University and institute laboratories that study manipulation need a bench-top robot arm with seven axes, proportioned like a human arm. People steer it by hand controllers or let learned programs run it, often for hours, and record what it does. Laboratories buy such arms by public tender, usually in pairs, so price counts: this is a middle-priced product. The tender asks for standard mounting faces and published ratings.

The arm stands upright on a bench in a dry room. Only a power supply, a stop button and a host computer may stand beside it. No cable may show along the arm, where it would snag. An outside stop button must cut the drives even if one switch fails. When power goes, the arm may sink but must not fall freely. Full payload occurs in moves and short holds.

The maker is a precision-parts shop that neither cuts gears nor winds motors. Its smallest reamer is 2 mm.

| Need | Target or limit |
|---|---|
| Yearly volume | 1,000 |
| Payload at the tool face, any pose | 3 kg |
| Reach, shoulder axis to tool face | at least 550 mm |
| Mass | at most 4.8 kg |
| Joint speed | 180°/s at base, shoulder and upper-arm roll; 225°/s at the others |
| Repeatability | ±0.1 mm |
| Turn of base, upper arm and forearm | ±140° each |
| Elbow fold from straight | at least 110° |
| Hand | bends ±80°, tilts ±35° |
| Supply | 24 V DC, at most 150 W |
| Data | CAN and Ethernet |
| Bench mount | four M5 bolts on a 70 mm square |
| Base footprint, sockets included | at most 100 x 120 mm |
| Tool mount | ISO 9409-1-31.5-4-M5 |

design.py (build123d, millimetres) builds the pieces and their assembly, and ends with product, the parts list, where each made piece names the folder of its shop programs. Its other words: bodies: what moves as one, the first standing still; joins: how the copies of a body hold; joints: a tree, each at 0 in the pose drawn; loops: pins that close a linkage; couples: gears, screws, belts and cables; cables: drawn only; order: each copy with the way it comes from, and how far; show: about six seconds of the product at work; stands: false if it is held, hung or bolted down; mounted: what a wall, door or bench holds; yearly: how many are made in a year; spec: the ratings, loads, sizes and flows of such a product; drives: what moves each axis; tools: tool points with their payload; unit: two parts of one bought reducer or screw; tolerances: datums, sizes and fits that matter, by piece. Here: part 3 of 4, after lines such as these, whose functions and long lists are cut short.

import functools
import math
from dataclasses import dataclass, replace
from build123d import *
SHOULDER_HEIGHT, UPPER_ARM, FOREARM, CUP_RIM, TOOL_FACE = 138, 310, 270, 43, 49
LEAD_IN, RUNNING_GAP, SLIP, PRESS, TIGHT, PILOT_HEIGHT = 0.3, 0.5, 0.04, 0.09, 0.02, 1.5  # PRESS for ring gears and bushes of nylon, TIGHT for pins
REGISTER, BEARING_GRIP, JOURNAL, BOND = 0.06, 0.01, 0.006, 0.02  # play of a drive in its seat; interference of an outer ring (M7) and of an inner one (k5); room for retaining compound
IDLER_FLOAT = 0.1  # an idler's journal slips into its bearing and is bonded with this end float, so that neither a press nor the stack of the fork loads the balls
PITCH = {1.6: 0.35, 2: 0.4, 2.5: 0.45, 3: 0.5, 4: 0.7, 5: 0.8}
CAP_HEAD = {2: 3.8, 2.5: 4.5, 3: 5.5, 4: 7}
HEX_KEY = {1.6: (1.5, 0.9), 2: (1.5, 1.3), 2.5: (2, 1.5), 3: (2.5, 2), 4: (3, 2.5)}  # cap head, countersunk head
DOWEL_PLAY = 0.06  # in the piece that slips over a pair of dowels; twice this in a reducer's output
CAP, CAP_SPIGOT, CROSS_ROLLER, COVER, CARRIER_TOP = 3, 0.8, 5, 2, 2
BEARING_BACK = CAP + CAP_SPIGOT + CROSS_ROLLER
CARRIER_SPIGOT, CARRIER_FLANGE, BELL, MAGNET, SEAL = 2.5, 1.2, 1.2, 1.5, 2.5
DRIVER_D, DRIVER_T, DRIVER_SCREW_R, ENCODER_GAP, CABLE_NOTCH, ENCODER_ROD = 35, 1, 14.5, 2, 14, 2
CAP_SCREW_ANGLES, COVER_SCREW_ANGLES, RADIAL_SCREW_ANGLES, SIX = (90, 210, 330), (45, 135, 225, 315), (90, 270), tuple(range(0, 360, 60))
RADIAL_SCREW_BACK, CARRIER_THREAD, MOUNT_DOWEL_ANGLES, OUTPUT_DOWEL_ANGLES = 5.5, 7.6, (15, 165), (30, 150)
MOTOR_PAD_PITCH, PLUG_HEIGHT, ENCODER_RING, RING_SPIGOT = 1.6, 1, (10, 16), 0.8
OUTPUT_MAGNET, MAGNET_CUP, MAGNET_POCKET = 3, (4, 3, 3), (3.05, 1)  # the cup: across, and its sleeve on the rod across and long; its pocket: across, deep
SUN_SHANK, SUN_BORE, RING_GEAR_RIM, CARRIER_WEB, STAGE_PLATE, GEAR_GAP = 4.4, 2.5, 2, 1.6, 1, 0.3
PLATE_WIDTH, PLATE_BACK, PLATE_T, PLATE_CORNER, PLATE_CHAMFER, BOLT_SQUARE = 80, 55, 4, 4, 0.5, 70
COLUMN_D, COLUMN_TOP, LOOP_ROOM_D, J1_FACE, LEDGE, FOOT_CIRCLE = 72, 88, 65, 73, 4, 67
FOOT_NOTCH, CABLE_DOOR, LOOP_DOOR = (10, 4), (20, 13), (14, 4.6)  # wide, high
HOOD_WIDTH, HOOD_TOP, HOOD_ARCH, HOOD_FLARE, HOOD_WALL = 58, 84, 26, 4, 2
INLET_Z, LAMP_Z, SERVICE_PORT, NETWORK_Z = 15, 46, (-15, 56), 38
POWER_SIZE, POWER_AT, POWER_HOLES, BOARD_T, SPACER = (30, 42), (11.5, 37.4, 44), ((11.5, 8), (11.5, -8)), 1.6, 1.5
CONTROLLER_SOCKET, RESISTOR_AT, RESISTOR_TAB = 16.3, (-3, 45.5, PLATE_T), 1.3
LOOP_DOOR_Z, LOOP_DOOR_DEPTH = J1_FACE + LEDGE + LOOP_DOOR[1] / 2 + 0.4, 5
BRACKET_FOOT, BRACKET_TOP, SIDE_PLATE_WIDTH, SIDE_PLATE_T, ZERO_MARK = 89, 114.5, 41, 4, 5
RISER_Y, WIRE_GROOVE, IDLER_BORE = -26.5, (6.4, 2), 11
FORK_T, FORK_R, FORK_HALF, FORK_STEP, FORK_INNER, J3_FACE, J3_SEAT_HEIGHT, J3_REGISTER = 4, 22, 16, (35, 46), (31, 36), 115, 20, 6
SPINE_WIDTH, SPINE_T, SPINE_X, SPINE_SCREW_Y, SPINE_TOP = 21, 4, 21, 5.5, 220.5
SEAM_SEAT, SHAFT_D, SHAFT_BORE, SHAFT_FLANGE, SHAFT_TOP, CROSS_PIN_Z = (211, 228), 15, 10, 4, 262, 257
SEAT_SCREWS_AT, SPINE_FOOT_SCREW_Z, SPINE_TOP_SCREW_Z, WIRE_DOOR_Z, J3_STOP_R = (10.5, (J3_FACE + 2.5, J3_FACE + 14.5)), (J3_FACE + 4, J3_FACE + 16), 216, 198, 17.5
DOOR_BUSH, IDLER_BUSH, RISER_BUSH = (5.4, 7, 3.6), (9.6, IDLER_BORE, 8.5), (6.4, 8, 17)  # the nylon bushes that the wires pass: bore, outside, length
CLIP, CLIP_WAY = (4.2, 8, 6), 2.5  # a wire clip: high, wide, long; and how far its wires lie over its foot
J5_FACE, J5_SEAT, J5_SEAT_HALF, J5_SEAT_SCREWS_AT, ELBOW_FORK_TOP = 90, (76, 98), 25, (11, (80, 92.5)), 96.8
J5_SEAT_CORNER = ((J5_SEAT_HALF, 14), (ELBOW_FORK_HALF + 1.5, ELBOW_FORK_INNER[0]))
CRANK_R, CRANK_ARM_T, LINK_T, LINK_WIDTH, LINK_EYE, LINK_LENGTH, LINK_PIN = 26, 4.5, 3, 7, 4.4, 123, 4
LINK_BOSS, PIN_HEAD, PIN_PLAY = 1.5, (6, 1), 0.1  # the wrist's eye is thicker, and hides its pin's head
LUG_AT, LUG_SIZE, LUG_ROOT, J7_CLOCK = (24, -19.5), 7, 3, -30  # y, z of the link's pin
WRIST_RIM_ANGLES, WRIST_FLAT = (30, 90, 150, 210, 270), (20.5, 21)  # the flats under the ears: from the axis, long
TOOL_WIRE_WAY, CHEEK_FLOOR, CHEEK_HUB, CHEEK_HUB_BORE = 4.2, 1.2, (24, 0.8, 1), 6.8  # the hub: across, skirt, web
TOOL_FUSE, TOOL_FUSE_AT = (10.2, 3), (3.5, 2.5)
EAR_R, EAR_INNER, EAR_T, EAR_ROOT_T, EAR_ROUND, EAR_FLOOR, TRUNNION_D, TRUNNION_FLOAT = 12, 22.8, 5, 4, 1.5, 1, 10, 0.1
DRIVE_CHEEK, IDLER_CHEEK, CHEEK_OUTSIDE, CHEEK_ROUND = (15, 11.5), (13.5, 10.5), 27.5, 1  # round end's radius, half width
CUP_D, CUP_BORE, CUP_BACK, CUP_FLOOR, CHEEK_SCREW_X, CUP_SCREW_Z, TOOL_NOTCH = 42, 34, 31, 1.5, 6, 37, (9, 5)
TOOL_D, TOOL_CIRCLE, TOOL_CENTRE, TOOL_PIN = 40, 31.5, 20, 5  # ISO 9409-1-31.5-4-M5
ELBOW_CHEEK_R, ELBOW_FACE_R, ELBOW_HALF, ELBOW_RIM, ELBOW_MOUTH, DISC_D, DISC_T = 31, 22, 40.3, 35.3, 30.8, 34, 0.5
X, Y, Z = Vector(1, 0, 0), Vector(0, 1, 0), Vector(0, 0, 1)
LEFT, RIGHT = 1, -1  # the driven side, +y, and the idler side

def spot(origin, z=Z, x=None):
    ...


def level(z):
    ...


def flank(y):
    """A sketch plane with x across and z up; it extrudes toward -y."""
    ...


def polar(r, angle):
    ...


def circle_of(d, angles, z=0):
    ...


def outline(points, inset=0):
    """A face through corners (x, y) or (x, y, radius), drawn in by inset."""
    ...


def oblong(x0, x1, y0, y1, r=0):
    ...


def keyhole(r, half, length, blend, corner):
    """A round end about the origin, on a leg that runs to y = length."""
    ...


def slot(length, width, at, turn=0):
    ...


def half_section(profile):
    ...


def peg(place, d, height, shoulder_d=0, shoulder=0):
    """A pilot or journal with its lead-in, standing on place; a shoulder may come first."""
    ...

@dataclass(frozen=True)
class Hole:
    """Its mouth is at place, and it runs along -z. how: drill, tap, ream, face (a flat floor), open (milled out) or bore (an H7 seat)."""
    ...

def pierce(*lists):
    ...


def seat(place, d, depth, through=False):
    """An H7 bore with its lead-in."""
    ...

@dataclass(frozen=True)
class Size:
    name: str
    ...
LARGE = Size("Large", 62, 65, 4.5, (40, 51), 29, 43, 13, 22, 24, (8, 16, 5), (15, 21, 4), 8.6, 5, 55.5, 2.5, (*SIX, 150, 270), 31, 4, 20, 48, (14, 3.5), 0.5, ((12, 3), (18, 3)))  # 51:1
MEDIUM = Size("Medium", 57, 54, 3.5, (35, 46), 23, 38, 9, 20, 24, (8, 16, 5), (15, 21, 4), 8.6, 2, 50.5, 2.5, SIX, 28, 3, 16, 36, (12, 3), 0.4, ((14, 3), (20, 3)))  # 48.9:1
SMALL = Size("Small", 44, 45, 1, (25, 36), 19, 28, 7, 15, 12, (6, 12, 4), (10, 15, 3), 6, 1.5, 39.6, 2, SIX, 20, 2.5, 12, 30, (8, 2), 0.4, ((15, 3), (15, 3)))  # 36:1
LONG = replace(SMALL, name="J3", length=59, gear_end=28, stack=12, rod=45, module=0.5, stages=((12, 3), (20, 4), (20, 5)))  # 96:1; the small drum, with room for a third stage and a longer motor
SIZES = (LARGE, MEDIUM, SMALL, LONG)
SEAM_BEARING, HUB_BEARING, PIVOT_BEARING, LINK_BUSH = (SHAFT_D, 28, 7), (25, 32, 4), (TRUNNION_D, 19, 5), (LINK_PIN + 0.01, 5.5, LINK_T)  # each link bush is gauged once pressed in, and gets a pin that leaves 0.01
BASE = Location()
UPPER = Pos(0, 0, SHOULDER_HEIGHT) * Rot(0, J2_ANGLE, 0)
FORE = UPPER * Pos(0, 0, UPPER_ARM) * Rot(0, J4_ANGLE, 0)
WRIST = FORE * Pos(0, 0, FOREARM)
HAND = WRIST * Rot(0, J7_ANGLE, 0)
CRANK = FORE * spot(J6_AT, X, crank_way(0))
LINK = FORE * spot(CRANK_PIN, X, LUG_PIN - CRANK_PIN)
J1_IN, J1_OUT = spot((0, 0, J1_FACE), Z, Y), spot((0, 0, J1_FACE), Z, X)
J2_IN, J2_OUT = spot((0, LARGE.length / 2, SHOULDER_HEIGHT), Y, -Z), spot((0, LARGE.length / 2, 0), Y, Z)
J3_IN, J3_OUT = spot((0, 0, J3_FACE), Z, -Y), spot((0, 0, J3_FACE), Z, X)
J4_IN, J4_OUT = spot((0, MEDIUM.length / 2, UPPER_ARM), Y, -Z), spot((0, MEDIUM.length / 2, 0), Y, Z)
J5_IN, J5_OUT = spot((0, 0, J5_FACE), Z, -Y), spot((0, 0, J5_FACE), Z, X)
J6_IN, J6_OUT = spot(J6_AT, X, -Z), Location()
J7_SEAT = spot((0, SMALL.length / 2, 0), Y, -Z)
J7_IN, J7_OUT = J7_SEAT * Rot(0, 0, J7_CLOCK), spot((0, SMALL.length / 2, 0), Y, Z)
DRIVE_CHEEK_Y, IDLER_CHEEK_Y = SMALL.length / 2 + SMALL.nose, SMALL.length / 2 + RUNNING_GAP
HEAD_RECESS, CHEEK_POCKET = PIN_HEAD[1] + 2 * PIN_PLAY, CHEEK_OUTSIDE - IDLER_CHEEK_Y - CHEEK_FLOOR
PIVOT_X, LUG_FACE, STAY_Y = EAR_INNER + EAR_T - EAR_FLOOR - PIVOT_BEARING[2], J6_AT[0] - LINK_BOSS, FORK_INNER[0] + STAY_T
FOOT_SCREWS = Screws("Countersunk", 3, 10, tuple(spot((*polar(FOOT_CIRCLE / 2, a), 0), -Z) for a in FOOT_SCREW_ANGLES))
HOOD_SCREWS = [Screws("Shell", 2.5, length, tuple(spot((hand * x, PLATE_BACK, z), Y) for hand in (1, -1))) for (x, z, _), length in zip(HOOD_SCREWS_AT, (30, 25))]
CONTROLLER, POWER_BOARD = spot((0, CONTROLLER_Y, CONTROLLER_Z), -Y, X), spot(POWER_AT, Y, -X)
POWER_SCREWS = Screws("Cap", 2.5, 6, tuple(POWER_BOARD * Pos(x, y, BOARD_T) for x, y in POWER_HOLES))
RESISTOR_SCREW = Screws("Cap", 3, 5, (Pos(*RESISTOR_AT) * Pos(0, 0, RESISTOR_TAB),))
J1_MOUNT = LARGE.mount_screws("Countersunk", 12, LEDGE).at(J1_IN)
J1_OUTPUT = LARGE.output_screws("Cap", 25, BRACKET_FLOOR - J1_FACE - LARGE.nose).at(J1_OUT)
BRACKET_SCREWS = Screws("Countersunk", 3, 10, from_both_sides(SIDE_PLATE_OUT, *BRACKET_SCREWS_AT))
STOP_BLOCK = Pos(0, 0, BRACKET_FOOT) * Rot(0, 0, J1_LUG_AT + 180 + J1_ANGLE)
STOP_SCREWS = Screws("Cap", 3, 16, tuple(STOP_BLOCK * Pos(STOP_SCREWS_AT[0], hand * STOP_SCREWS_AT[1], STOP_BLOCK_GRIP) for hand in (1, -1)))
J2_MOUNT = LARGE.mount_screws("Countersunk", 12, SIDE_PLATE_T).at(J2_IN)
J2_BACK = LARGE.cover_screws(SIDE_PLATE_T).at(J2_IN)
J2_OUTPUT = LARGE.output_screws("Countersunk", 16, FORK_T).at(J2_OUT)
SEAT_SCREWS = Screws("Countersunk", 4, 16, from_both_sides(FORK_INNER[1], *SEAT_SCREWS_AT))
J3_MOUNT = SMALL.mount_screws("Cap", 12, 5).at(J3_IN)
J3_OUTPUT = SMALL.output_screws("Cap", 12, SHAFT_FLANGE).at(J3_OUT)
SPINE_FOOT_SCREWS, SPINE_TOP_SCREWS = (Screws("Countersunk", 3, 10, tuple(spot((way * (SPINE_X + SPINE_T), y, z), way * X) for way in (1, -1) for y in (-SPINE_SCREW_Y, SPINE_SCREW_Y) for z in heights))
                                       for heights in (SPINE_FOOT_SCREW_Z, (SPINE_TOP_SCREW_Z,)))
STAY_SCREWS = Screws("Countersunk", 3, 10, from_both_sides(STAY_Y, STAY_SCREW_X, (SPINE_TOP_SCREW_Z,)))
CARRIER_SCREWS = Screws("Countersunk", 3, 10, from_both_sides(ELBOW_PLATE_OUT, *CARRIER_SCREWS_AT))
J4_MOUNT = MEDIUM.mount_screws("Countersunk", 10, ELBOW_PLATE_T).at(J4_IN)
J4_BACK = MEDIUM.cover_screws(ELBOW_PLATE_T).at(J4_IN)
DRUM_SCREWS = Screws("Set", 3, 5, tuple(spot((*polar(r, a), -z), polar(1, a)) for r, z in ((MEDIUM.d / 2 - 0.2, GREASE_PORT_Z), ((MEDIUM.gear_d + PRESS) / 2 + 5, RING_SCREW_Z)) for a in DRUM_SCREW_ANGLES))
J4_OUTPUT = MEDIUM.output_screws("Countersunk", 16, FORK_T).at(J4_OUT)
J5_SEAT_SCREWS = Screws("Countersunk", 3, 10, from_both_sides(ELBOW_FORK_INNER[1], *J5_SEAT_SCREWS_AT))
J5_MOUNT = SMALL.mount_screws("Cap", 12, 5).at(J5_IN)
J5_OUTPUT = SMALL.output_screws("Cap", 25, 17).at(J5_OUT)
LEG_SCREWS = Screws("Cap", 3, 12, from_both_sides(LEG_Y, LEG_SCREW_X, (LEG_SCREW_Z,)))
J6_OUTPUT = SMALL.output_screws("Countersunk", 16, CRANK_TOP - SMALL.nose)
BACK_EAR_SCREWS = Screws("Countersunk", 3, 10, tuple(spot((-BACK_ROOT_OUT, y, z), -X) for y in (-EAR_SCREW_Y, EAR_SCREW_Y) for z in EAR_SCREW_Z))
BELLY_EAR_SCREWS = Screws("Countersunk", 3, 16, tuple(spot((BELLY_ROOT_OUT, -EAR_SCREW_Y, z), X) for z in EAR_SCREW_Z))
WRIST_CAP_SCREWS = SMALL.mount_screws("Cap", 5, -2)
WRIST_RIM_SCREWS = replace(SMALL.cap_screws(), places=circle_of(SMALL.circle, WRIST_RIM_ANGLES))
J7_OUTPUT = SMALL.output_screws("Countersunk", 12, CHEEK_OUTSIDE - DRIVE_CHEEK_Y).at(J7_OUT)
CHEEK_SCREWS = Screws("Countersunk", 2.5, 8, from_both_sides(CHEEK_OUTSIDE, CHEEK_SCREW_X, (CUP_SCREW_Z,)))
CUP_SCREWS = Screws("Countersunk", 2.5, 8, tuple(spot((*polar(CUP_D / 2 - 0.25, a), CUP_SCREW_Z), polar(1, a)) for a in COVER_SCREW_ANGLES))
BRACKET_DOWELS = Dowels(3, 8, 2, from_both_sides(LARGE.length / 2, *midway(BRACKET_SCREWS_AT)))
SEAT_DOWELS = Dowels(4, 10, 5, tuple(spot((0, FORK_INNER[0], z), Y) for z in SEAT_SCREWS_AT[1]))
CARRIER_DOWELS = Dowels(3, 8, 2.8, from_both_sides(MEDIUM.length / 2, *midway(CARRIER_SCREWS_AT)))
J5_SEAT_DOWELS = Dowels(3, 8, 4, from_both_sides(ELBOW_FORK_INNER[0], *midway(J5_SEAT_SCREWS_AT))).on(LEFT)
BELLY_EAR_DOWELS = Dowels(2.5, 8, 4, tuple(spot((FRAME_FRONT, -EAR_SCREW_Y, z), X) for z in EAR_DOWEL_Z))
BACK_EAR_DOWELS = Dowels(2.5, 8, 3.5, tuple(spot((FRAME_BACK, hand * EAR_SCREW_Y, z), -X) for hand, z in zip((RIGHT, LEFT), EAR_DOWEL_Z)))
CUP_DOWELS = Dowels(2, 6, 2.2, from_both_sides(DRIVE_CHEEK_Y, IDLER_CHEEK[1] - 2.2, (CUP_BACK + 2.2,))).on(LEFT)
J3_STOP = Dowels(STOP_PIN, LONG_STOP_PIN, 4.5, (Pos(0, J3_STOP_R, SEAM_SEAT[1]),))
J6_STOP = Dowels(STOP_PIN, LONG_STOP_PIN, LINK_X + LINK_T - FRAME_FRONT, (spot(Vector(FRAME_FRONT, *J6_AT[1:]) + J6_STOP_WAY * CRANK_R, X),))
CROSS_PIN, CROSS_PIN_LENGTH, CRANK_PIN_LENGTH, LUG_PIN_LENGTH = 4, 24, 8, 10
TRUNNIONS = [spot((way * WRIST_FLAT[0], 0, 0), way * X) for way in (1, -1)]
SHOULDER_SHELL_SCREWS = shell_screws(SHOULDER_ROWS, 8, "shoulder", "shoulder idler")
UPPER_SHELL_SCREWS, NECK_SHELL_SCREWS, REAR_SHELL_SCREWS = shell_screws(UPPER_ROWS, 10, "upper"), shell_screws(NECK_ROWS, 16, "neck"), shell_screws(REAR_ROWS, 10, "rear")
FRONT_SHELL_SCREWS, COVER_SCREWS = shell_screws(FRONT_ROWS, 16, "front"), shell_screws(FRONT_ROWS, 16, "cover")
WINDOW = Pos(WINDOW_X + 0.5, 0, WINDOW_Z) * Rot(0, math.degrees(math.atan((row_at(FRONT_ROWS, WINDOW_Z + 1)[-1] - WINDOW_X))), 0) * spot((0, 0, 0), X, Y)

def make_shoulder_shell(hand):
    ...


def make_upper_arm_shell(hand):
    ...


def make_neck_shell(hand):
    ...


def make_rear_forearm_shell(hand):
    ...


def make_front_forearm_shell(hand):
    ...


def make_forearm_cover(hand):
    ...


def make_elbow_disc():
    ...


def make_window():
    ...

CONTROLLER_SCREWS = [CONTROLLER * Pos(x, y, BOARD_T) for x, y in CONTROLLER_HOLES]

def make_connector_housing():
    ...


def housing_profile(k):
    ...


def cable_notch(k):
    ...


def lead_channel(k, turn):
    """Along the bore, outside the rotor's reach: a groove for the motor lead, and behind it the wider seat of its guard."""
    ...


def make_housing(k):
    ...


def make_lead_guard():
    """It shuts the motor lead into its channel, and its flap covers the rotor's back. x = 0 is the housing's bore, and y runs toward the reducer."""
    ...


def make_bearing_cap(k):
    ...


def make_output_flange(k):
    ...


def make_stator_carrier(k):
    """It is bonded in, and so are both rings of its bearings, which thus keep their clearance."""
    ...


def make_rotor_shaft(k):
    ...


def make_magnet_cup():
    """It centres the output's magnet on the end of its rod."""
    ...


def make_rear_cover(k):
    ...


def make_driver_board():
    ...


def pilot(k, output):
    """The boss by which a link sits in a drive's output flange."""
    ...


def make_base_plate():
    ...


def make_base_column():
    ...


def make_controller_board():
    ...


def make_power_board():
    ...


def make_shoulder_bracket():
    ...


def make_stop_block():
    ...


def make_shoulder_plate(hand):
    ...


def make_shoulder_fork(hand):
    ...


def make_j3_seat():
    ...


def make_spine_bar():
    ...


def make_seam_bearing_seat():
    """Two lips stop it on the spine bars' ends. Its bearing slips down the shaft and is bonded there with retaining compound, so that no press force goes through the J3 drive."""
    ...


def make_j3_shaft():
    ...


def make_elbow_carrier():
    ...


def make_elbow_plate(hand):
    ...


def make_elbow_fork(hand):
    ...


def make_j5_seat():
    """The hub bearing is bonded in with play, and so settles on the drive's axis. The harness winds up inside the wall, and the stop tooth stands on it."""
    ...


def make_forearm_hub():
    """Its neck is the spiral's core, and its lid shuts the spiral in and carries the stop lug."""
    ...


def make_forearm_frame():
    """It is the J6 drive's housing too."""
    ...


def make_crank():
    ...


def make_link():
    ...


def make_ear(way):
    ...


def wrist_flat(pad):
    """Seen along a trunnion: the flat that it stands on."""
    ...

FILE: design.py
def make_wrist_housing():
    """Its trunnions are one with it. The bearings are bonded on them with end float, so that the ears put no thrust on them."""
    k, turn, collar = SMALL, Rot(0, 0, J7_CLOCK), PIVOT_X - TRUNNION_FLOAT - WRIST_FLAT[0]
    with BuildPart() as housing:
        revolve(half_section(housing_profile(k)), Axis.Z)
        for pad in (J7_SEAT.inverse() * p for p in TRUNNIONS):
            extrude(wrist_flat(pad), k.d / 2 - WRIST_FLAT[0], pad.z_axis.direction, mode=Mode.SUBTRACT)
            add(peg(pad, TRUNNION_D - BOND, collar + PIVOT_BEARING[2], TRUNNION_D + 1.6, collar))
        extrude(turn * cable_notch(k), k.back - k.board + 0.4, mode=Mode.SUBTRACT)
        for floor, depth in lead_channel(k, turn):
            extrude(floor, depth, -Z, mode=Mode.SUBTRACT)
        pierce(WRIST_RIM_SCREWS.tapped(CAP), WRIST_CAP_SCREWS.tapped(CAP - 2), k.cover_screws().at(turn).tapped(COVER))
    return housing.part


def lug_section():
    """Seen along its pin: the lug's round back on the wrist cap."""
    (y, z), half = LUG_AT, LUG_SIZE / 2
    top = y - SMALL.length / 2 + half
    return flank(-LUG_ROOT) * outline([(-z - half, -1), (half - z, -1), (half - z, top, half - 0.1), (-z - half, top, half - 0.1)])


def make_wrist_cap():
    k, (y, z), half = SMALL, LUG_AT, LUG_SIZE / 2
    with BuildPart() as cap:
        with BuildSketch():
            Circle(k.d / 2)
            add(outline(oblong(0, half - z, -LUG_FACE, -LUG_ROOT)))
            add(outline(oblong(-z - LINK_EYE - 1.5, k.d, -k.d, -LUG_FACE, 2.1)), mode=Mode.SUBTRACT)
        extrude(amount=-CAP)
        extrude(lug_section(), LUG_FACE - LUG_ROOT, -Y)
        add(peg(spot((0, 0, -CAP), -Z), k.bore - SLIP, CAP_SPIGOT))
        with BuildSketch():
            with PolarLocations(k.circle / 2, len(SIX)):
                add(outline([(-2.1, -2.1, 2.1), (8, -2.1), (8, 2.1), (-2.1, 2.1, 2.1)]))
        extrude(amount=-2, mode=Mode.SUBTRACT)
        pierce([Hole(Location(), k.flange_d + 2 * RUNNING_GAP, CAP_SPIGOT, "open", True)], seat(spot((0, 0, -CAP - CAP_SPIGOT), -Z), k.flange_d + 4, CAP))
        pierce(WRIST_RIM_SCREWS.heads(CAP), WRIST_CAP_SCREWS.heads(CAP - 2), [Hole(spot((-z, -LUG_FACE, y - k.length / 2), -Y), LINK_PIN - TIGHT, LUG_PIN_LENGTH - LINK_T - RUNNING_GAP, "ream")])
    return cap.part


def make_cheek(hand):
    (r, half), inside = (DRIVE_CHEEK, DRIVE_CHEEK_Y) if hand == LEFT else (IDLER_CHEEK, IDLER_CHEEK_Y)
    with BuildPart() as cheek:
        extrude(flank(hand * CHEEK_OUTSIDE) * keyhole(r, half, CUP_RIM, 25, 3), CHEEK_OUTSIDE - inside, -hand * Y)
        fillet(cheek.edges().group_by(Axis.Y)[-1 if hand == LEFT else 0], CHEEK_ROUND)
        if hand == LEFT:
            add(pilot(SMALL, J7_OUT))
            pierce(SMALL.output_dowels().at(J7_OUT).loose(), CUP_DOWELS.loose())
        else:
            extrude(flank(CHEEK_FLOOR - CHEEK_OUTSIDE) * slot(30, TOOL_WIRE_WAY, (0, 20), 90), CHEEK_OUTSIDE / 2, Y, mode=Mode.SUBTRACT)
            pierce(seat(spot((0, -inside, 0), Y), CHEEK_HUB[0], CHEEK_POCKET))
        pierce(J7_OUTPUT.on(hand).heads(CHEEK_OUTSIDE - inside), CHEEK_SCREWS.on(hand).heads(CHEEK_OUTSIDE - inside))
    return cheek.part


def cheek_hub_profile():
    (across, skirt, web), (d, _, width), bore = CHEEK_HUB, SMALL.idler_bearing, CHEEK_HUB_BORE / 2
    r, journal, shoulder, end = (across + REGISTER) / 2, (d - SLIP) / 2, RUNNING_GAP - IDLER_FLOAT, RUNNING_GAP + width
    return [(bore, end, LEAD_IN), (journal, end, LEAD_IN), (journal, shoulder), (d / 2 + 0.75, shoulder), (d / 2 + 0.75, 0), (r, 0), (r, -CHEEK_POCKET, 0.2), (across / 2 - skirt, -CHEEK_POCKET), (across / 2 - skirt, -web), (bore, -web, 0.6)]


def cheek_hub_door():
    return level(-CHEEK_HUB[2]) * outline(oblong(CHEEK_HUB[0] / 4, CHEEK_HUB[0], -TOOL_WIRE_WAY, TOOL_WIRE_WAY))


def make_cheek_hub():
    """The idler cheek's journal. The tool lead comes down its bore and lies in a loose turn inside its skirt."""
    with BuildPart() as hub:
        revolve(half_section(cheek_hub_profile()), Axis.Z)
        extrude(cheek_hub_door(), CHEEK_POCKET, -Z, mode=Mode.SUBTRACT)
    return hub.part


def make_flange_cup():
    wide, deep = TOOL_NOTCH
    with BuildPart() as cup:
        with BuildSketch(level(CUP_BACK)) as plan:
            Circle(CUP_D / 2)
            add(outline(oblong(-IDLER_CHEEK[1], IDLER_CHEEK[1], -IDLER_CHEEK_Y, DRIVE_CHEEK_Y, 0.5)))
            fillet(plan.vertices().filter_by(lambda v: abs(abs(v.X) - IDLER_CHEEK[1]) < 1e-6 and abs(v.Y) < CUP_D / 2), 3.2)
        extrude(amount=CUP_RIM - CUP_BACK)
        extrude(level(CUP_RIM) * outline(oblong(-CUP_D, 0, -wide / 2, wide / 2)), deep, -Z, mode=Mode.SUBTRACT)
        with BuildSketch(level(CUP_BACK)):
            with Locations((0, -IDLER_CHEEK_Y)):
                SlotOverall(22, TOOL_WIRE_WAY, rotation=90)
        extrude(amount=CUP_FLOOR + 1.9, mode=Mode.SUBTRACT)
        pierce(seat(Pos(0, 0, CUP_RIM), CUP_BORE, CUP_RIM - CUP_BACK - CUP_FLOOR), CUP_SCREWS.heads((CUP_D - CUP_BORE) / 2), CUP_DOWELS.tight(),
               CHEEK_SCREWS.on(LEFT).tapped(CHEEK_OUTSIDE - DRIVE_CHEEK_Y), CHEEK_SCREWS.on(RIGHT).tapped(CHEEK_OUTSIDE - IDLER_CHEEK_Y))
    return cup.part


def tool_ring_profile():
    spigot, end = (CUP_BORE - SLIP) / 2, CUP_SCREW_Z - 2.5
    return [(TOOL_CENTRE / 2, TOOL_FACE, 0.5), (TOOL_D / 2, TOOL_FACE, 0.4), (TOOL_D / 2, CUP_RIM), (spigot, CUP_RIM), (spigot, end, 0.5), (TOOL_CENTRE / 2, end)]


def make_tool_ring():  # its face is ISO 9409-1-31.5-4-M5
    half = TOOL_NOTCH[0] / 2 + 0.1
    with BuildPart() as ring:
        revolve(half_section(tool_ring_profile()), Axis.Z)
        with BuildSketch(level(CUP_RIM)):
            with PolarLocations(0, 4):
                add(outline(oblong(TOOL_CIRCLE / 2 - 3.5, TOOL_D, -half, half, 3.1)))
            add(outline(oblong(-TOOL_D, 0, -half, half)))  # the way to the tool socket
        extrude(amount=CUP_BACK - CUP_RIM, mode=Mode.SUBTRACT)
        bolts = [Hole(p, 5, TOOL_FACE - CUP_RIM, "tap", True) for p in circle_of(TOOL_CIRCLE, (0, 90, 180, 270), TOOL_FACE)]
        pierce(bolts, [Hole(circle_of(TOOL_CIRCLE, (45,), TOOL_FACE)[0], TOOL_PIN, TOOL_FACE - CUP_RIM, "ream")], CUP_SCREWS.tapped((CUP_D - CUP_BORE) / 2 - 0.25, (CUP_BORE - TOOL_CENTRE) / 2 + 0.2))
    return ring.part


# ---------------------------------------------------------------- bought parts

def turned(profile):
    with BuildPart() as part:
        revolve(half_section(profile), Axis.Z)
    return part.part


def make_ring(bore, outside, z0, z1):
    return turned([(bore / 2, z0), (outside / 2, z0), (outside / 2, z1), (bore / 2, z1)])


def make_bush(bore, outside, length, grip=PRESS):
    return turned([(bore / 2, 0, 0.2), ((outside + grip) / 2, 0, 0.2), ((outside + grip) / 2, length, 0.2), (bore / 2, length, 0.2)])


def make_door_grommet():
    wide, high = LOOP_DOOR
    with BuildPart() as grommet:
        with BuildSketch():
            SlotOverall(wide + PRESS, high + PRESS)
            SlotOverall(wide - 1, high - 1, mode=Mode.SUBTRACT)
        extrude(amount=2.7)
    return grommet.part


def make_wire_clip():
    high, wide, long = CLIP
    with BuildPart() as clip:
        Box(high, wide, long, align=(Align.MIN, Align.CENTER, Align.CENTER))
        with Locations((CLIP_WAY, 0, 0)):
            Box(1.7, 5, long, mode=Mode.SUBTRACT)
            Box(high, 1.1, long, align=(Align.MIN, Align.CENTER, Align.CENTER), mode=Mode.SUBTRACT)
    return clip.part


@functools.cache
def make_screw(head, m, length):
    tip, cap = [(m / 2, -length, 0.12 * m), (0, -length)], head == "Cap"
    top = [(0, m), (CAP_HEAD[m] / 2, m, m / 10), (CAP_HEAD[m] / 2, 0), (m / 2, 0)] if cap else [(0, 0), (m / 2, 0, 0.12 * m)] if head == "Set" else [(0, 0), (1.12 * m, 0), (m / 2, -0.62 * m)]
    with BuildPart() as screw:
        revolve(half_section([*top, *tip]), Axis.Z)
        with BuildSketch(level(m if cap else 0)):
            RegularPolygon((m / 2 if head == "Set" else HEX_KEY[m][not cap]) / 2, 6, major_radius=False)
        extrude(amount=-0.45 * m, mode=Mode.SUBTRACT)
    return screw.part


def make_tapping_screw():
    return turned([(0, 1.8), (2.1, 1.8, 0.7), (2.1, 0), (1.1, 0), (1.1, -4.7), (0.2, -6.5), (0, -6.5)])


@functools.cache
def make_pin(d, length):
    return turned([(0, 0), (d / 2, 0, d / 10), (d / 2, length, d / 10), (0, length)])


def make_headed_pin(length):
    (d, high), r = PIN_HEAD, LINK_PIN / 2
    return turned([(0, high), (d / 2, high, 0.2), (d / 2, 0), (r, 0), (r, -length, 0.4), (0, -length)])


@functools.cache
def make_inner_ring(bore, outside, width, share=0.32):
    middle = (bore + share * (outside - bore)) / 2
    return turned([(bore / 2, 0, 0.15), (middle, 0), (middle, width), (bore / 2, width, 0.15)])


@functools.cache
def make_outer_ring(bore, outside, width, share=0.32):
    middle = (bore + share * (outside - bore)) / 2 + 0.2
    return turned([(middle, 0), (outside / 2, 0, 0.3), (outside / 2, width, 0.3), (middle, width)])


def make_roller_inner_ring(k):
    return make_inner_ring(*k.cross_roller, CROSS_ROLLER, 0.48)


def make_roller_outer_ring(k):
    return make_outer_ring(k.cross_roller[0], k.bore - BOND, CROSS_ROLLER, 0.48)


def make_seal(k):
    r, face, back = k.flange_d / 2, -CAP_SPIGOT, -CAP_SPIGOT - SEAL
    return turned([(r + 0.4, face), (r + 2, face), (r + 2, back), (r + 1.3, back), (r + 1.3, face - 0.8), (r + 0.8, face - 0.8), (r + 0.6, back + 0.3), (r, back + 0.3), (r, back + 0.9)])


def make_ring_gear(k):
    r = (k.gear_d + PRESS) / 2
    return turned([(k.ring_d / 2, -BEARING_BACK - 0.2), (r, -BEARING_BACK - 0.2, LEAD_IN), (r, -k.gear_end, LEAD_IN), (k.ring_d / 2, -k.gear_end)])


def make_planet_carrier(k):
    """The reducer's output."""
    nose, ring, bore, web, rod_end = (k.cross_roller[0] - BOND) / 2, k.ring_d / 2, (ENCODER_ROD + BOND) / 2, -BEARING_BACK - CARRIER_WEB, k.rod - k.bell_back
    with BuildPart() as carrier:
        revolve(half_section([(0, rod_end), (0, -CARRIER_TOP), (nose, -CARRIER_TOP, LEAD_IN), (nose, -BEARING_BACK), (nose + 2, -BEARING_BACK), (nose + 2, web), (bore, web), (bore, rod_end)]), Axis.Z)
        for n, (teeth, planets) in enumerate(k.stages[::-1]):
            top, sun, first = web - n * (k.face_width + STAGE_PLATE), k.module * teeth / 2, n == len(k.stages) - 1
            with BuildSketch(level(top)):
                with PolarLocations((ring + sun) / 2, planets, 30 * n):
                    Circle((ring - sun - GEAR_GAP) / 2)
                if not first:
                    Circle(sun)
                    Circle(SUN_BORE / 2, mode=Mode.SUBTRACT)
            extrude(amount=-k.face_width)
            with BuildSketch(level(top - k.face_width)):
                Circle(ring - GEAR_GAP)
                Circle(k.rotor_bearing[0] / 2 + 1.1 if first else SUN_BORE / 2, mode=Mode.SUBTRACT)
            extrude(amount=-STAGE_PLATE)
        with BuildSketch(level(-CARRIER_TOP)):
            with PolarLocations(k.output_circle / 2, len(SIX)):
                Circle(k.output_m / 2)
        extrude(amount=-CARRIER_THREAD, mode=Mode.SUBTRACT)
        with BuildSketch(level(-CARRIER_TOP)):
            with Locations(*circle_of(k.output_circle, OUTPUT_DOWEL_ANGLES)):
                Circle(k.output_m / 2 + DOWEL_PLAY)
        extrude(amount=k.web + k.output_dowel[1] - k.output_dowel[0] - 0.5, mode=Mode.SUBTRACT)
    return carrier.part


def make_sun_gear(k):
    face, r, shank, bore = 1 - k.gear_end, k.module * k.stages[0][0] / 2, (SUN_SHANK + TIGHT) / 2, SUN_BORE / 2
    return turned([(bore, face + k.face_width), (r, face + k.face_width), (r, face), (shank, face), (shank, face - 6, 0.2), (bore, face - 6)])


def windings(k):
    return (k.stator_back - k.stator_front - k.stack) / 2


def make_stator(k):
    r, bore, z0, z1 = k.air_gap / 2, k.stator_bore / 2, -k.stator_front, -k.stator_back
    with BuildPart() as stator:
        revolve(half_section([(bore, z0), (r - 1, z0, 0.6), (r - 1, z0 - windings(k)), (r, z0 - windings(k)), (r, z1 + windings(k)), (r - 1, z1 + windings(k)), (r - 1, z1, 0.6), (bore, z1)]), Axis.Z)
        with BuildSketch(level(z0)):
            with PolarLocations(r, k.slots, 180 / k.slots):
                Rectangle(r - bore, 0.8)
        extrude(amount=z1 - z0, mode=Mode.SUBTRACT)
    return stator.part


def make_rotor(k):
    r, shaft, rim, back = k.air_gap / 2 + 0.25, (k.rotor_bearing[0] - BOND - TIGHT) / 2, -k.stator_front - windings(k), -k.bell_back
    spigot = [((ENCODER_RING[0] - BOND) / 2, back), ((ENCODER_RING[0] - BOND) / 2, back - RING_SPIGOT, 0.2), (shaft, back - RING_SPIGOT)]  # centres the encoder's ring
    return turned([(shaft, -k.hub_front), (shaft + 1, -k.hub_front), (shaft + 1, back + BELL), (r, back + BELL), (r, rim), (r + 2.1, rim), (r + 2.1, back, 0.5), *spigot])


def make_inlet():  # an M12 x 1 panel plug
    return turned([(0, 2), (5, 2), (5, 11), (6, 11, 0.5), (6, 2.5), (8, 2.5, 0.5), (8, 0), (6, 0), (6, -8), (4.5, -8), (4.5, -11), (0, -11)])


def make_inlet_nut():
    with BuildPart() as nut:
        with BuildSketch():
            RegularPolygon(7.5, 6, major_radius=False)
            Circle(6, mode=Mode.SUBTRACT)
        extrude(amount=2.5)
    return nut.part


def make_light_pipe():
    return turned([(0, 0.6), (2, 0.6, 0.4), (2, 0), (1.55, 0), (1.55, -4.5, 0.3), (0, -4.5)])


def make_brake_resistor():  # a TO-220 case; its origin lies under its hole
    with BuildPart() as resistor:
        extrude(outline(oblong(-2.8, 12.7, -5, 5)), RESISTOR_TAB, Z)
        extrude(outline(oblong(3.4, 12.7, -5, 5)), 4.5, Z)
        extrude(level(2.25) * outline(oblong(12.7, 15, -2.9, -2.1)), 0.5, Z)
        extrude(level(2.25) * outline(oblong(12.7, 15, 2.1, 2.9)), 0.5, Z)
        with BuildSketch():
            Circle(1.8)
        extrude(amount=RESISTOR_TAB, mode=Mode.SUBTRACT)
    return resistor.part


def make_tool_socket():
    wide, high = TOOL_NOTCH
    with BuildPart() as socket:
        Box(6, wide - SLIP, high - 0.2, align=(Align.MIN, Align.CENTER, Align.MIN))
        with Locations((0, 0, high / 2)):
            Box(7, wide - 2, high - 2.2, mode=Mode.SUBTRACT)
    return socket.part


# ---------------------------------------------------------------- the seven drives in the arm

@dataclass(frozen=True)
class Drive:
    name: str
    size: Size
    fixed: Location
    output: Location
    carried_by: str
    turns: str
    rated: float
    peak: float
    speed: float

    @property
    def family(self):
        return [d for d in DRIVES if d.size.d == self.size.d]

    def copy(self, piece):
        """The name of this drive's copy of a piece."""
        own = {("J6", "housing"): "Forearm frame-1", ("J7", "housing"): "Wrist housing-1", ("J7", "bearing cap"): "Wrist cap-1"}
        if (self.name, piece) in own:
            return own[self.name, piece]
        if piece[0].isupper():
            return f"{piece}-{DRIVES.index(self) + 1}"
        alike = [d for d in self.family if d.size == self.size or piece not in BY_LENGTH]
        return f"{alike[-1].size.name} {piece}-{alike.index(self) + 1}"

    def pair(self, piece):
        n = 2 * self.family.index(self)
        return [f"{self.family[-1].size.name} {piece}-{n + k}" for k in (1, 2)]

    def idler(self, ring):
        return {"J2": f"Idler bearing {ring} ring-1", "J4": f"Idler bearing {ring} ring-2", "J7": f"Cheek bearing {ring} ring-1"}.get(self.name)

    def rotor_bearings(self):
        k = self.size
        return [self.fixed * Pos(0, 0, -k.gear_end - k.rotor_bearing[2]), self.fixed * Pos(0, 0, -k.hub_front)]


BY_LENGTH = ("housing", "stator carrier", "rotor shaft", "stator", "rotor", "encoder rod", "ring gear", "planet carrier", "sun gear")  # the rest J3 shares with the small drives
J1, J2, J3, J4, J5, J6, J7 = DRIVES = [
    Drive("J1", LARGE, J1_IN, J1_OUT, "base", "shoulder", 32, 45, 180),
    Drive("J2", LARGE, J2_IN, UPPER * J2_OUT, "shoulder", "upper arm", 32, 45, 180),
    Drive("J3", LONG, UPPER * J3_IN, UPPER * J3_OUT, "upper arm", "elbow", 15, 22, 180),
    Drive("J4", MEDIUM, UPPER * J4_IN, FORE * J4_OUT, "elbow", "rear forearm", 16, 24, 225),
    Drive("J5", SMALL, FORE * J5_IN, FORE * J5_OUT, "rear forearm", "front forearm", 6, 14, 225),
    Drive("J6", SMALL, FORE * J6_IN, CRANK, "front forearm", "crank", 3, 7, 225),  # it gives J5's torque at the crank, and the link passes on 0.65 to 1.8 times that; one low figure stands for all angles
    Drive("J7", SMALL, WRIST * J7_IN, HAND * J7_OUT, "wrist", "hand", 6, 14, 225),
]
WRIST_DRIVES = [J5, J6, J7]

# Every set of screws: the screws in place, and the body that they belong to
SCREWED = {
    "foot": (FOOT_SCREWS, "base"), "hood low": (HOOD_SCREWS[0], "base"), "hood high": (HOOD_SCREWS[1], "base"), "power board": (POWER_SCREWS, "base"), "resistor": (RESISTOR_SCREW, "base"),
    "J1 mount": (J1_MOUNT, "base"), "J1 radial": (LARGE.radial_screws().at(J1.fixed), "base"), "J1 output": (J1_OUTPUT, "shoulder"), "stop block": (STOP_SCREWS, "shoulder"),
    "bracket": (BRACKET_SCREWS, "shoulder"), "J2 mount": (J2_MOUNT, "shoulder"), "J2 back": (J2_BACK, "shoulder"), "J2 radial": (LARGE.radial_screws().at(J2.fixed), "shoulder"),
    "J2 output": (J2_OUTPUT.at(UPPER), "upper arm"), "J3 seat": (SEAT_SCREWS.at(UPPER), "upper arm"), "J3 mount": (J3_MOUNT.at(UPPER), "upper arm"),
    "spine foot": (SPINE_FOOT_SCREWS.at(UPPER), "upper arm"), "spine top": (SPINE_TOP_SCREWS.at(UPPER), "upper arm"), "stays": (STAY_SCREWS.at(UPPER), "upper arm"),
    "J3 output": (J3_OUTPUT.at(UPPER), "elbow"), "carrier": (CARRIER_SCREWS.at(UPPER), "elbow"), "J4 mount": (J4_MOUNT.at(UPPER), "elbow"), "J4 back": (J4_BACK.at(UPPER), "elbow"), "J4 drum": (DRUM_SCREWS.at(J4.fixed), "elbow"),
    "J4 output": (J4_OUTPUT.at(FORE), "rear forearm"), "J5 seat": (J5_SEAT_SCREWS.at(FORE), "rear forearm"), "J5 mount": (J5_MOUNT.at(FORE), "rear forearm"),
    "J5 output": (J5_OUTPUT.at(FORE), "front forearm"), "legs": (LEG_SCREWS.at(FORE), "front forearm"),
    "back ear": (BACK_EAR_SCREWS.at(FORE), "front forearm"), "belly ear": (BELLY_EAR_SCREWS.at(FORE), "front forearm"), "J6 output": (J6_OUTPUT.at(CRANK), "crank"),
    "wrist cap": (WRIST_CAP_SCREWS.at(WRIST * J7_SEAT), "wrist"), "J7 output": (J7_OUTPUT.at(HAND), "hand"), "cheeks": (CHEEK_SCREWS.at(HAND), "hand"), "cup": (CUP_SCREWS.at(HAND), "hand"),
    "shoulder shell": (SHOULDER_SHELL_SCREWS.at(UPPER), "upper arm"), "upper shell": (UPPER_SHELL_SCREWS.at(UPPER), "upper arm"), "neck shell": (NECK_SHELL_SCREWS.at(UPPER), "elbow"),
    "rear shell": (REAR_SHELL_SCREWS.at(FORE), "rear forearm"), "front shell": (FRONT_SHELL_SCREWS.at(FORE), "front forearm"), "cover": (COVER_SCREWS.at(FORE), "front forearm"),
    **{f"{d.name} cap": (d.size.cap_screws().at(d.fixed), d.carried_by) for d in DRIVES[:-1]}, "J7 cap": (WRIST_RIM_SCREWS.at(WRIST * J7_SEAT), "wrist"),
    **{f"{d.name} board": (d.size.board_screws().at(d.fixed), d.carried_by) for d in DRIVES},
    **{f"{d.name} cover": (d.size.cover_screws().at(d.fixed), d.carried_by) for d in J3.family},
}
# Every set of dowels: the same, and the copy that holds them
PINNED = {
    "bracket dowels": (BRACKET_DOWELS, "shoulder", "Shoulder bracket-1"), "J3 seat dowels": (SEAT_DOWELS.at(UPPER), "upper arm", "J3 seat-1"),
    "carrier dowels": (CARRIER_DOWELS.at(UPPER), "elbow", "Elbow carrier-1"), "J5 seat dowels": (J5_SEAT_DOWELS.at(FORE), "rear forearm", "J5 seat-1"),
    "belly ear dowels": (BELLY_EAR_DOWELS.at(FORE), "front forearm", "Forearm frame-1"), "back ear dowels": (BACK_EAR_DOWELS.at(FORE), "front forearm", "Forearm frame-1"),
    "cup dowels": (CUP_DOWELS.at(HAND), "hand", "Flange cup-1"),
    **{f"{d.name} mount dowels": (d.size.mount_dowels().at(d.fixed), d.carried_by, d.copy("housing")) for d in (J1, J2, J3, J4, J5)},
    **{f"{d.name} output dowels": (d.size.output_dowels().at(d.output), d.turns, d.copy("output flange")) for d in DRIVES},
}
FITTED = SCREWED | PINNED


def screws(head, m, length):
    return [p * make_screw(head, m, length) for s, _ in SCREWED.values() if (s.head, s.m, s.length) == (head, m, length) for p in s.places]


def pins(these):
    return [p * Pos(0, 0, these.out - these.length) * make_pin(these.d, these.length) for p in these.places]


def dowels(d, length):
    return [pin for s, _, _ in PINNED.values() if (s.d, s.length) == (d, length) for pin in pins(s)]


def names_of(key):
    these, before = FITTED[key][0], list(FITTED)[:list(FITTED).index(key)]
    first = sum(len(FITTED[k][0].places) for k in before if FITTED[k][0].piece == these.piece) + 1
    return [f"{these.piece}-{first + n}" for n in range(len(these.places))]


def fixed(drives, piece, z=0):
    return [d.fixed * Pos(0, 0, z) * piece for d in drives]


def turning(drives, piece, z=0):
    return [d.output * Pos(0, 0, z) * piece for d in drives]


def at_the_back(drives, piece, offset):
    """Copies that lie behind each drive's rotor."""
    return [d.fixed * Pos(0, 0, offset - d.size.bell_back) * piece for d in drives]


def idlers(drives, piece):
    return [d.fixed * Pos(0, 0, -d.size.length) * piece for d in drives]


PIVOTS = [WRIST * p * Pos(0, 0, PIVOT_X - WRIST_FLAT[0]) for p in TRUNNIONS]
LINK_EYES = [LINK, LINK * Pos(LINK_LENGTH, 0, -HEAD_RECESS)]
SEAM_BEARING_AT, HUB_BEARING_AT = UPPER * Pos(0, 0, SEAM_SEAT[1] - SEAM_BEARING[2]), FORE * Pos(0, 0, J5_SEAT[1] - HUB_BEARING[2])
CLIP_SIDE = [Vector(-x, y, J5_FACE) for x, y in J5_SEAT_CORNER]
J3_CLIP, J5_CLIP = UPPER * Pos(SPINE_X, 15, J3_FACE + J3_SEAT_HEIGHT / 2), FORE * spot((CLIP_SIDE[0] + CLIP_SIDE[1]) / 2, Z, Z.cross(CLIP_SIDE[1] - CLIP_SIDE[0]))
TOOL_SOCKET = Pos(0.6 - CUP_D / 2, 0, CUP_RIM - TOOL_NOTCH[1])

if __name__ == "__main__":
    ring_magnet, link_bush, clip = make_ring(*ENCODER_RING, 0, MAGNET), make_bush(*LINK_BUSH, 2 * TIGHT), make_wire_clip()
    disc, bar, guard, small_cover, tapping = make_elbow_disc(), make_spine_bar(), make_lead_guard(), make_rear_cover(SMALL), make_tapping_screw()
    assembly = Compound(children=[
        BASE * make_base_plate(),  # Base plate-1
        BASE * make_base_column(),  # Base column-1
        BASE * make_connector_housing(),  # Connector housing-1
        CONTROLLER * make_controller_board(),  # Controller board-1
        POWER_BOARD * make_power_board(),  # Power board-1
        *[p * make_ring(2.7, 5, -BOARD_T - SPACER, -BOARD_T) for p in POWER_SCREWS.places],  # Board spacer
        *[p * tapping for p in CONTROLLER_SCREWS],  # Controller screw
        spot((0, PLATE_BACK, INLET_Z), Y) * make_inlet(),  # Inlet plug-1
        spot((0, PLATE_BACK - HOOD_WALL, INLET_Z), -Y, X) * make_inlet_nut(),  # Inlet nut-1
        spot((0, PLATE_BACK, LAMP_Z), Y) * make_light_pipe(),  # Light pipe-1
        Pos(*RESISTOR_AT) * make_brake_resistor(),  # Brake resistor-1
        BASE * make_shoulder_bracket(),  # Shoulder bracket-1
        STOP_BLOCK * make_stop_block(),  # J1 stop block-1
        BASE * make_shoulder_plate(LEFT),  # Shoulder drive plate-1

        BASE * make_shoulder_plate(RIGHT),  # Shoulder idler plate-1
        UPPER * make_shoulder_fork(LEFT),  # Shoulder drive fork-1
        UPPER * make_shoulder_fork(RIGHT),  # Shoulder idler fork-1
        UPPER * make_j3_seat(),  # J3 seat-1
        *[UPPER * Rot(0, 0, a) * bar for a in (0, 180)],  # Spine bar
        UPPER * make_seam_bearing_seat(),  # Seam bearing seat-1
        UPPER * make_j3_shaft(),  # J3 shaft-1
        UPPER * make_elbow_carrier(),  # Elbow carrier-1
        UPPER * make_elbow_plate(LEFT),  # Elbow drive plate-1
        UPPER * make_elbow_plate(RIGHT),  # Elbow idler plate-1
        FORE * make_elbow_fork(LEFT),  # Elbow drive fork-1
        FORE * make_elbow_fork(RIGHT),  # Elbow idler fork-1
        FORE * make_j5_seat(),  # J5 seat-1
        FORE * make_forearm_hub(),  # Forearm hub-1
        FORE * make_forearm_frame(),  # Forearm frame-1
        FORE * make_ear(1),  # Belly ear-1
        FORE * make_ear(-1),  # Back ear-1
        CRANK * make_crank(),  # Crank-1
        LINK * make_link(),  # Wrist link-1
        WRIST * J7_SEAT * make_wrist_housing(),  # Wrist housing-1
        WRIST * J7_SEAT * make_wrist_cap(),  # Wrist cap-1
        HAND * make_cheek(LEFT),  # Drive cheek-1
        HAND * make_cheek(RIGHT),  # Idler cheek-1
        HAND * spot((0, -IDLER_CHEEK_Y, 0), Y, Z) * make_cheek_hub(),  # Cheek hub-1
        HAND * make_flange_cup(),  # Flange cup-1
        HAND * make_tool_ring(),  # Tool flange-1
        HAND * TOOL_SOCKET * make_tool_socket(),  # Tool socket-1
        HAND * Pos(*TOOL_FUSE_AT, CUP_BACK + CUP_FLOOR) * make_pin(*TOOL_FUSE),  # Tool fuse-1
        UPPER * make_shoulder_shell(LEFT),  # Left shoulder shell-1
        UPPER * make_shoulder_shell(RIGHT),  # Right shoulder shell-1
        UPPER * make_upper_arm_shell(LEFT),  # Left upper arm shell-1
        UPPER * make_upper_arm_shell(RIGHT),  # Right upper arm shell-1
        UPPER * make_neck_shell(LEFT),  # Left neck shell-1
        UPPER * make_neck_shell(RIGHT),  # Right neck shell-1
        FORE * make_rear_forearm_shell(LEFT),  # Left rear forearm shell-1
        FORE * make_rear_forearm_shell(RIGHT),  # Right rear forearm shell-1
        FORE * make_front_forearm_shell(LEFT),  # Left front forearm shell-1
        FORE * make_front_forearm_shell(RIGHT),  # Right front forearm shell-1
        FORE * make_forearm_cover(LEFT),  # Left forearm cover-1
        FORE * make_forearm_cover(RIGHT),  # Right forearm cover-1
        *[FORE * spot((0, hand * (ELBOW_HALF - DISC_T), 0), hand * Y) * disc for hand in (LEFT, RIGHT)],  # Elbow disc
        FORE * WINDOW * make_window(),  # Window-1
        *fixed(J1.family, make_housing(LARGE)),  # Large housing
        *fixed(J4.family, make_housing(MEDIUM)),  # Medium housing
        *fixed([J5], make_housing(SMALL)),  # Small housing
        *fixed([J3], make_housing(LONG)),  # J3 housing
        *fixed(J1.family, make_bearing_cap(LARGE)),  # Large bearing cap
        *fixed(J4.family, make_bearing_cap(MEDIUM)),  # Medium bearing cap
        *fixed([J3, J5, J6], make_bearing_cap(SMALL)),  # Small bearing cap
        *turning(J1.family, make_output_flange(LARGE)),  # Large output flange
        *turning(J4.family, make_output_flange(MEDIUM)),  # Medium output flange
        *turning(J3.family, make_output_flange(SMALL)),  # Small output flange
        *fixed(J1.family, make_stator_carrier(LARGE)),  # Large stator carrier
        *fixed(J4.family, make_stator_carrier(MEDIUM)),  # Medium stator carrier
        *fixed(WRIST_DRIVES, make_stator_carrier(SMALL)),  # Small stator carrier
        *fixed([J3], make_stator_carrier(LONG)),  # J3 stator carrier
        *fixed(J1.family, make_rotor_shaft(LARGE)),  # Large rotor shaft
        *fixed(J4.family, make_rotor_shaft(MEDIUM)),  # Medium rotor shaft
        *fixed(WRIST_DRIVES, make_rotor_shaft(SMALL)),  # Small rotor shaft
        *fixed([J3], make_rotor_shaft(LONG)),  # J3 rotor shaft
        *fixed(J1.family, make_rear_cover(LARGE)),  # Large rear cover
        *fixed(J4.family, make_rear_cover(MEDIUM)),  # Medium rear cover
        *[d.fixed * Pos(0, 0, SMALL.length - d.size.length) * small_cover for d in J3.family],  # Small rear cover
        *[d.fixed * spot((d.size.bore / 2, 0, -d.size.guard_back), -Y, X) * guard for d in DRIVES],  # Lead guard
        *fixed(J1.family, make_stator(LARGE)),  # Large stator
        *fixed(J4.family, make_stator(MEDIUM)),  # Medium stator
        *fixed(WRIST_DRIVES, make_stator(SMALL)),  # Small stator
        *fixed([J3], make_stator(LONG)),  # J3 stator
        *fixed(J1.family, make_rotor(LARGE)),  # Large rotor
        *fixed(J4.family, make_rotor(MEDIUM)),  # Medium rotor
        *fixed(WRIST_DRIVES, make_rotor(SMALL)),  # Small rotor
        *fixed([J3], make_rotor(LONG)),  # J3 rotor
        *fixed(J1.family, make_ring_gear(LARGE)),  # Large ring gear
        *fixed(J4.family, make_ring_gear(MEDIUM)),  # Medium ring gear
        *fixed([J3], make_ring_gear(LONG)),  # J3 ring gear
        *fixed(WRIST_DRIVES, make_ring_gear(SMALL)),  # Small ring gear
        *turning(J1.family, make_planet_carrier(LARGE)),  # Large planet carrier
        *turning(J4.family, make_planet_carrier(MEDIUM)),  # Medium planet carrier
        *turning([J3], make_planet_carrier(LONG)),  # J3 planet carrier
        *turning(WRIST_DRIVES, make_planet_carrier(SMALL)),  # Small planet carrier
        *fixed(J1.family, make_sun_gear(LARGE)),  # Large sun gear
        *fixed(J4.family, make_sun_gear(MEDIUM)),  # Medium sun gear
        *fixed([J3], make_sun_gear(LONG)),  # J3 sun gear
        *fixed(WRIST_DRIVES, make_sun_gear(SMALL)),  # Small sun gear
        *turning(J1.family, make_roller_inner_ring(LARGE), -BEARING_BACK),  # Large output bearing inner ring
        *turning(J4.family, make_roller_inner_ring(MEDIUM), -BEARING_BACK),  # Medium output bearing inner ring
        *turning(J3.family, make_roller_inner_ring(SMALL), -BEARING_BACK),  # Small output bearing inner ring
        *fixed(J1.family, make_roller_outer_ring(LARGE), -BEARING_BACK),  # Large output bearing outer ring
        *fixed(J4.family, make_roller_outer_ring(MEDIUM), -BEARING_BACK),  # Medium output bearing outer ring
        *fixed(J3.family, make_roller_outer_ring(SMALL), -BEARING_BACK),  # Small output bearing outer ring
        *[p * make_inner_ring(*LARGE.rotor_bearing) for d in J1.family for p in d.rotor_bearings()],  # Large rotor bearing inner ring
        *[p * make_inner_ring(*MEDIUM.rotor_bearing) for p in J4.rotor_bearings()],  # Medium rotor bearing inner ring
        *[p * make_inner_ring(*SMALL.rotor_bearing) for d in J3.family for p in d.rotor_bearings()],  # Small rotor bearing inner ring
        *[p * make_outer_ring(*LARGE.rotor_bearing) for d in J1.family for p in d.rotor_bearings()],  # Large rotor bearing outer ring
        *[p * make_outer_ring(*MEDIUM.rotor_bearing) for p in J4.rotor_bearings()],  # Medium rotor bearing outer ring
        *[p * make_outer_ring(*SMALL.rotor_bearing) for d in J3.family for p in d.rotor_bearings()],  # Small rotor bearing outer ring
        *fixed(J1.family, make_seal(LARGE)),  # Large shaft seal
        *fixed(J4.family, make_seal(MEDIUM)),  # Medium shaft seal
        *fixed(J3.family, make_seal(SMALL)),  # Small shaft seal
        *at_the_back(J1.family, make_pin(ENCODER_ROD, LARGE.rod), 0),  # Large encoder rod
        *at_the_back(J4.family, make_pin(ENCODER_ROD, MEDIUM.rod), 0),  # Medium encoder rod
        *at_the_back(WRIST_DRIVES, make_pin(ENCODER_ROD, SMALL.rod), 0),  # Small encoder rod
        *at_the_back([J3], make_pin(ENCODER_ROD, LONG.rod), 0),  # J3 encoder rod
        *at_the_back(DRIVES, make_magnet_cup(), 0),  # Magnet cup
        *at_the_back(DRIVES, make_pin(OUTPUT_MAGNET, MAGNET), -MAGNET),  # Output encoder magnet
        *at_the_back(DRIVES, ring_magnet, -MAGNET),  # Motor encoder ring
        *at_the_back(DRIVES, make_driver_board(), -MAGNET - ENCODER_GAP - DRIVER_T),  # Driver board
        *idlers([J2, J4], make_inner_ring(*LARGE.idler_bearing)),  # Idler bearing inner ring
        *idlers([J2, J4], make_outer_ring(*LARGE.idler_bearing)),  # Idler bearing outer ring
        *idlers([J7], make_inner_ring(*SMALL.idler_bearing)),  # Cheek bearing inner ring
        *idlers([J7], make_outer_ring(*SMALL.idler_bearing)),  # Cheek bearing outer ring
        SEAM_BEARING_AT * make_inner_ring(*SEAM_BEARING),  # Seam bearing inner ring-1
        SEAM_BEARING_AT * make_outer_ring(*SEAM_BEARING),  # Seam bearing outer ring-1
        HUB_BEARING_AT * make_inner_ring(*HUB_BEARING),  # Hub bearing inner ring-1
        HUB_BEARING_AT * make_outer_ring(*HUB_BEARING),  # Hub bearing outer ring-1
        *[p * make_inner_ring(*PIVOT_BEARING) for p in PIVOTS],  # Pivot bearing inner ring
        *[p * make_outer_ring(*PIVOT_BEARING) for p in PIVOTS],  # Pivot bearing outer ring
        *[p * link_bush for p in LINK_EYES],  # Link bush
        spot((0, LOOP_ROOM_D / 2 + 0.1, LOOP_DOOR_Z), Y, X) * make_door_grommet(),  # Door grommet-1
        Pos(0, RISER_Y, BRACKET_FOOT) * make_bush(*RISER_BUSH),  # Riser wire bush-1
        *[p * clip for p in (J3_CLIP, J5_CLIP)],  # Wire clip
        UPPER * spot((SHAFT_D / 2 + 0.2, 0, WIRE_DOOR_Z), -X) * make_bush(*DOOR_BUSH),  # Shaft wire bush-1
        *[d.fixed * Pos(0, 0, d.size.idler_bearing[2] - d.size.length - IDLER_BUSH[2]) * make_bush(*IDLER_BUSH) for d in (J2, J4)],  # Idler wire bush
        *[pin for stop in (J3_STOP.at(UPPER), J6_STOP.at(FORE)) for pin in pins(stop)],  # Long stop pin
        UPPER * spot((-CROSS_PIN_LENGTH / 2, 0, CROSS_PIN_Z), X) * make_pin(CROSS_PIN, CROSS_PIN_LENGTH),  # Cross pin-1
        *dowels(2, 6),  # Dowel 2x6
        *dowels(2, 10),  # Dowel 2x10
        *dowels(2.5, 8),  # Dowel 2.5x8
        *dowels(2.5, 10),  # Dowel 2.5x10
        *dowels(3, 8),  # Dowel 3x8
        *dowels(3, 12),  # Dowel 3x12
        *dowels(4, 10),  # Dowel 4x10
        *dowels(4, 14),  # Dowel 4x14
        LINK_EYES[0] * spot((0, 0, -PIN_PLAY), -Z) * make_headed_pin(CRANK_PIN_LENGTH),  # Crank pin-1
        LINK_EYES[1] * Pos(0, 0, LINK_T + PIN_PLAY) * make_headed_pin(LUG_PIN_LENGTH),  # Lug pin-1
        *screws("Cap", 2, 4),  # Cap screw M2x4, thread lock
        *screws("Cap", 2, 5),  # Cap screw M2x5, thread lock
        *screws("Cap", 2, 12),  # Cap screw M2x12, thread lock
        *screws("Cap", 2.5, 6),  # Cap screw M2.5x6, thread lock
        *screws("Cap", 2.5, 12),  # Cap screw M2.5x12, thread lock
        *screws("Cap", 2.5, 25),  # Cap screw M2.5x25, thread lock
        *screws("Cap", 3, 5),  # Cap screw M3x5, thread lock
        *screws("Cap", 3, 12),  # Cap screw M3x12, thread lock
        *screws("Cap", 3, 16),  # Cap screw M3x16, thread lock
        *screws("Cap", 4, 25),  # Cap screw M4x25, thread lock
        *screws("Countersunk", 1.6, 6),  # Countersunk screw M1.6x6, thread lock
        *screws("Countersunk", 2.5, 8),  # Countersunk screw M2.5x8, thread lock
        *screws("Countersunk", 2.5, 10),  # Countersunk screw M2.5x10, thread lock
        *screws("Countersunk", 2.5, 12),  # Countersunk screw M2.5x12, thread lock
        *screws("Countersunk", 2.5, 16),  # Countersunk screw M2.5x16, thread lock
        *screws("Countersunk", 3, 10),  # Countersunk screw M3x10, thread lock
        *screws("Countersunk", 3, 16),  # Countersunk screw M3x16, thread lock
        *screws("Countersunk", 4, 16),  # Countersunk screw M4x16, thread lock
        *screws("Set", 3, 5),  # Set screw M3x5, thread lock
        *screws("Shell", 2.5, 8),  # Shell screw M2.5x8, nylon patch
        *screws("Shell", 2.5, 10),  # Shell screw M2.5x10, nylon patch
        *screws("Shell", 2.5, 16),  # Shell screw M2.5x16, nylon patch
        *screws("Shell", 2.5, 25),  # Shell screw M2.5x25, nylon patch
        *screws("Shell", 2.5, 30),  # Shell screw M2.5x30, nylon patch
    ])


# ---------------------------------------------------------------- pieces

ALUMINIUM, STRONG_ALUMINIUM, STAINLESS = "aluminium 6061-T6", "aluminium 7075-T6", "stainless steel 303"
ANODISED, BLACK_SHELL, SILVER_SHELL = "#2b2b2d anodised aluminium", "#29292b plastic", "#c9cbce paint"


def made(material, finish, *names):
    return {name: {"folder": name.lower().replace(" ", "_"), "material": material, "finish": finish} for name in names}


def of_each_size(*names):
    return [f"{k.name} {name}" for name in names for k in SIZES if k != LONG or name in BY_LENGTH]


def both_hands(*names):
    return [f"{hand} {name}" for name in names for hand in ("Left", "Right")]


def bought(name, grams, finish="steel", material="steel", **more):
    return {"bought": name, "finish": finish, "material": material, "grams": grams, **more}


def bearing(piece, name, grams):
    return {f"{piece} {ring} ring": bought(name, share * grams) if grams else {"bought": name} for ring, share in (("inner", 0.4), ("outer", 0.6))}


def thread(male, d, pitch, start, end):
    return {"male": male, "d": d, "pitch": pitch, "from": list(start), "to": list(end)}


def reducer(k, grams):
    name = f"{len(k.stages)}-stage planetary reducer set {k.ratio:.3g}:1, module {k.module}, {k.gear_d} mm, hardened and ground"
    taps = [thread(False, k.output_m, PITCH[k.output_m], (*polar(k.output_circle / 2, a), -CARRIER_TOP), (*polar(k.output_circle / 2, a), -CARRIER_TOP - CARRIER_THREAD)) for a in SIX]
    return {f"{k.name} ring gear": bought(name, grams[0]), f"{k.name} planet carrier": bought(name, grams[1], threads=taps), f"{k.name} sun gear": bought(name, grams[2])}


def motor_parts(k, torque, stator, rotor):
    motor = f"frameless outer-rotor brushless motor {k.air_gap} x {k.stack}, {k.slots} slots, {k.poles} poles, 24 V, {torque} N m, with thermistor"
    return {f"{k.name} stator": bought(motor, stator, "copper"), f"{k.name} rotor": bought(motor, rotor, "blackened steel"),
            f"{k.name} encoder rod": bought(f"ground stainless pin {ENCODER_ROD}x{k.rod}", round(0.025 * k.rod, 2), "stainless steel", "stainless steel")}


def drive_bearings(k, roller, roller_grams, ball, ball_grams):
    return {**bearing(f"{k.name} output bearing", f"crossed roller bearing {roller} {k.cross_roller[0]}x{k.bore}x{CROSS_ROLLER}", roller_grams), **bearing(f"{k.name} rotor bearing", ball, ball_grams),
            f"{k.name} shaft seal": bought(f"lip seal {k.flange_d}x{k.flange_d + 4}x{SEAL}", 1, "black rubber", "rubber NBR")}


def headed_pin(length):
    return bought(f"headed dowel pin {LINK_PIN} m6 x {length}, hardened and ground", round(0.1 * length + 0.2, 2), "blackened steel")


def screw_piece(s):
    if s.m == 1.6:
        return bought("countersunk screw DIN 965 M1.6x6", 0.1, "blackened steel", threads=[thread(True, s.m, PITCH[s.m], (0, 0, -1), (0, 0, -s.length))])
    return {"bought": f"{dict(Cap='ISO4762', Set='ISO4026').get(s.head, 'ISO10642')} M{s.m:g}x{s.length}", "finish": "blackened steel"}


PIECES = {
    **made(ALUMINIUM, ANODISED, "Base plate", "Base column", "Shoulder bracket", "Shoulder drive plate", "Shoulder idler plate", "Shoulder drive fork", "Shoulder idler fork", "J3 seat", "Spine bar", "Seam bearing seat",
           "Elbow carrier", "Elbow drive plate", "Elbow idler plate", "Elbow drive fork", "Elbow idler fork", "J5 seat", "Forearm hub", "Forearm frame", "Wrist housing", "Drive cheek", "Idler cheek", "Flange cup", "Tool flange",
           *of_each_size("housing", "bearing cap", "rear cover")),
    **made(STRONG_ALUMINIUM, ANODISED, "J1 stop block", "Belly ear", "Back ear", "Crank", "Wrist cap", "Cheek hub", *of_each_size("output flange")),
    **made(ALUMINIUM, "aluminium", *of_each_size("stator carrier")),
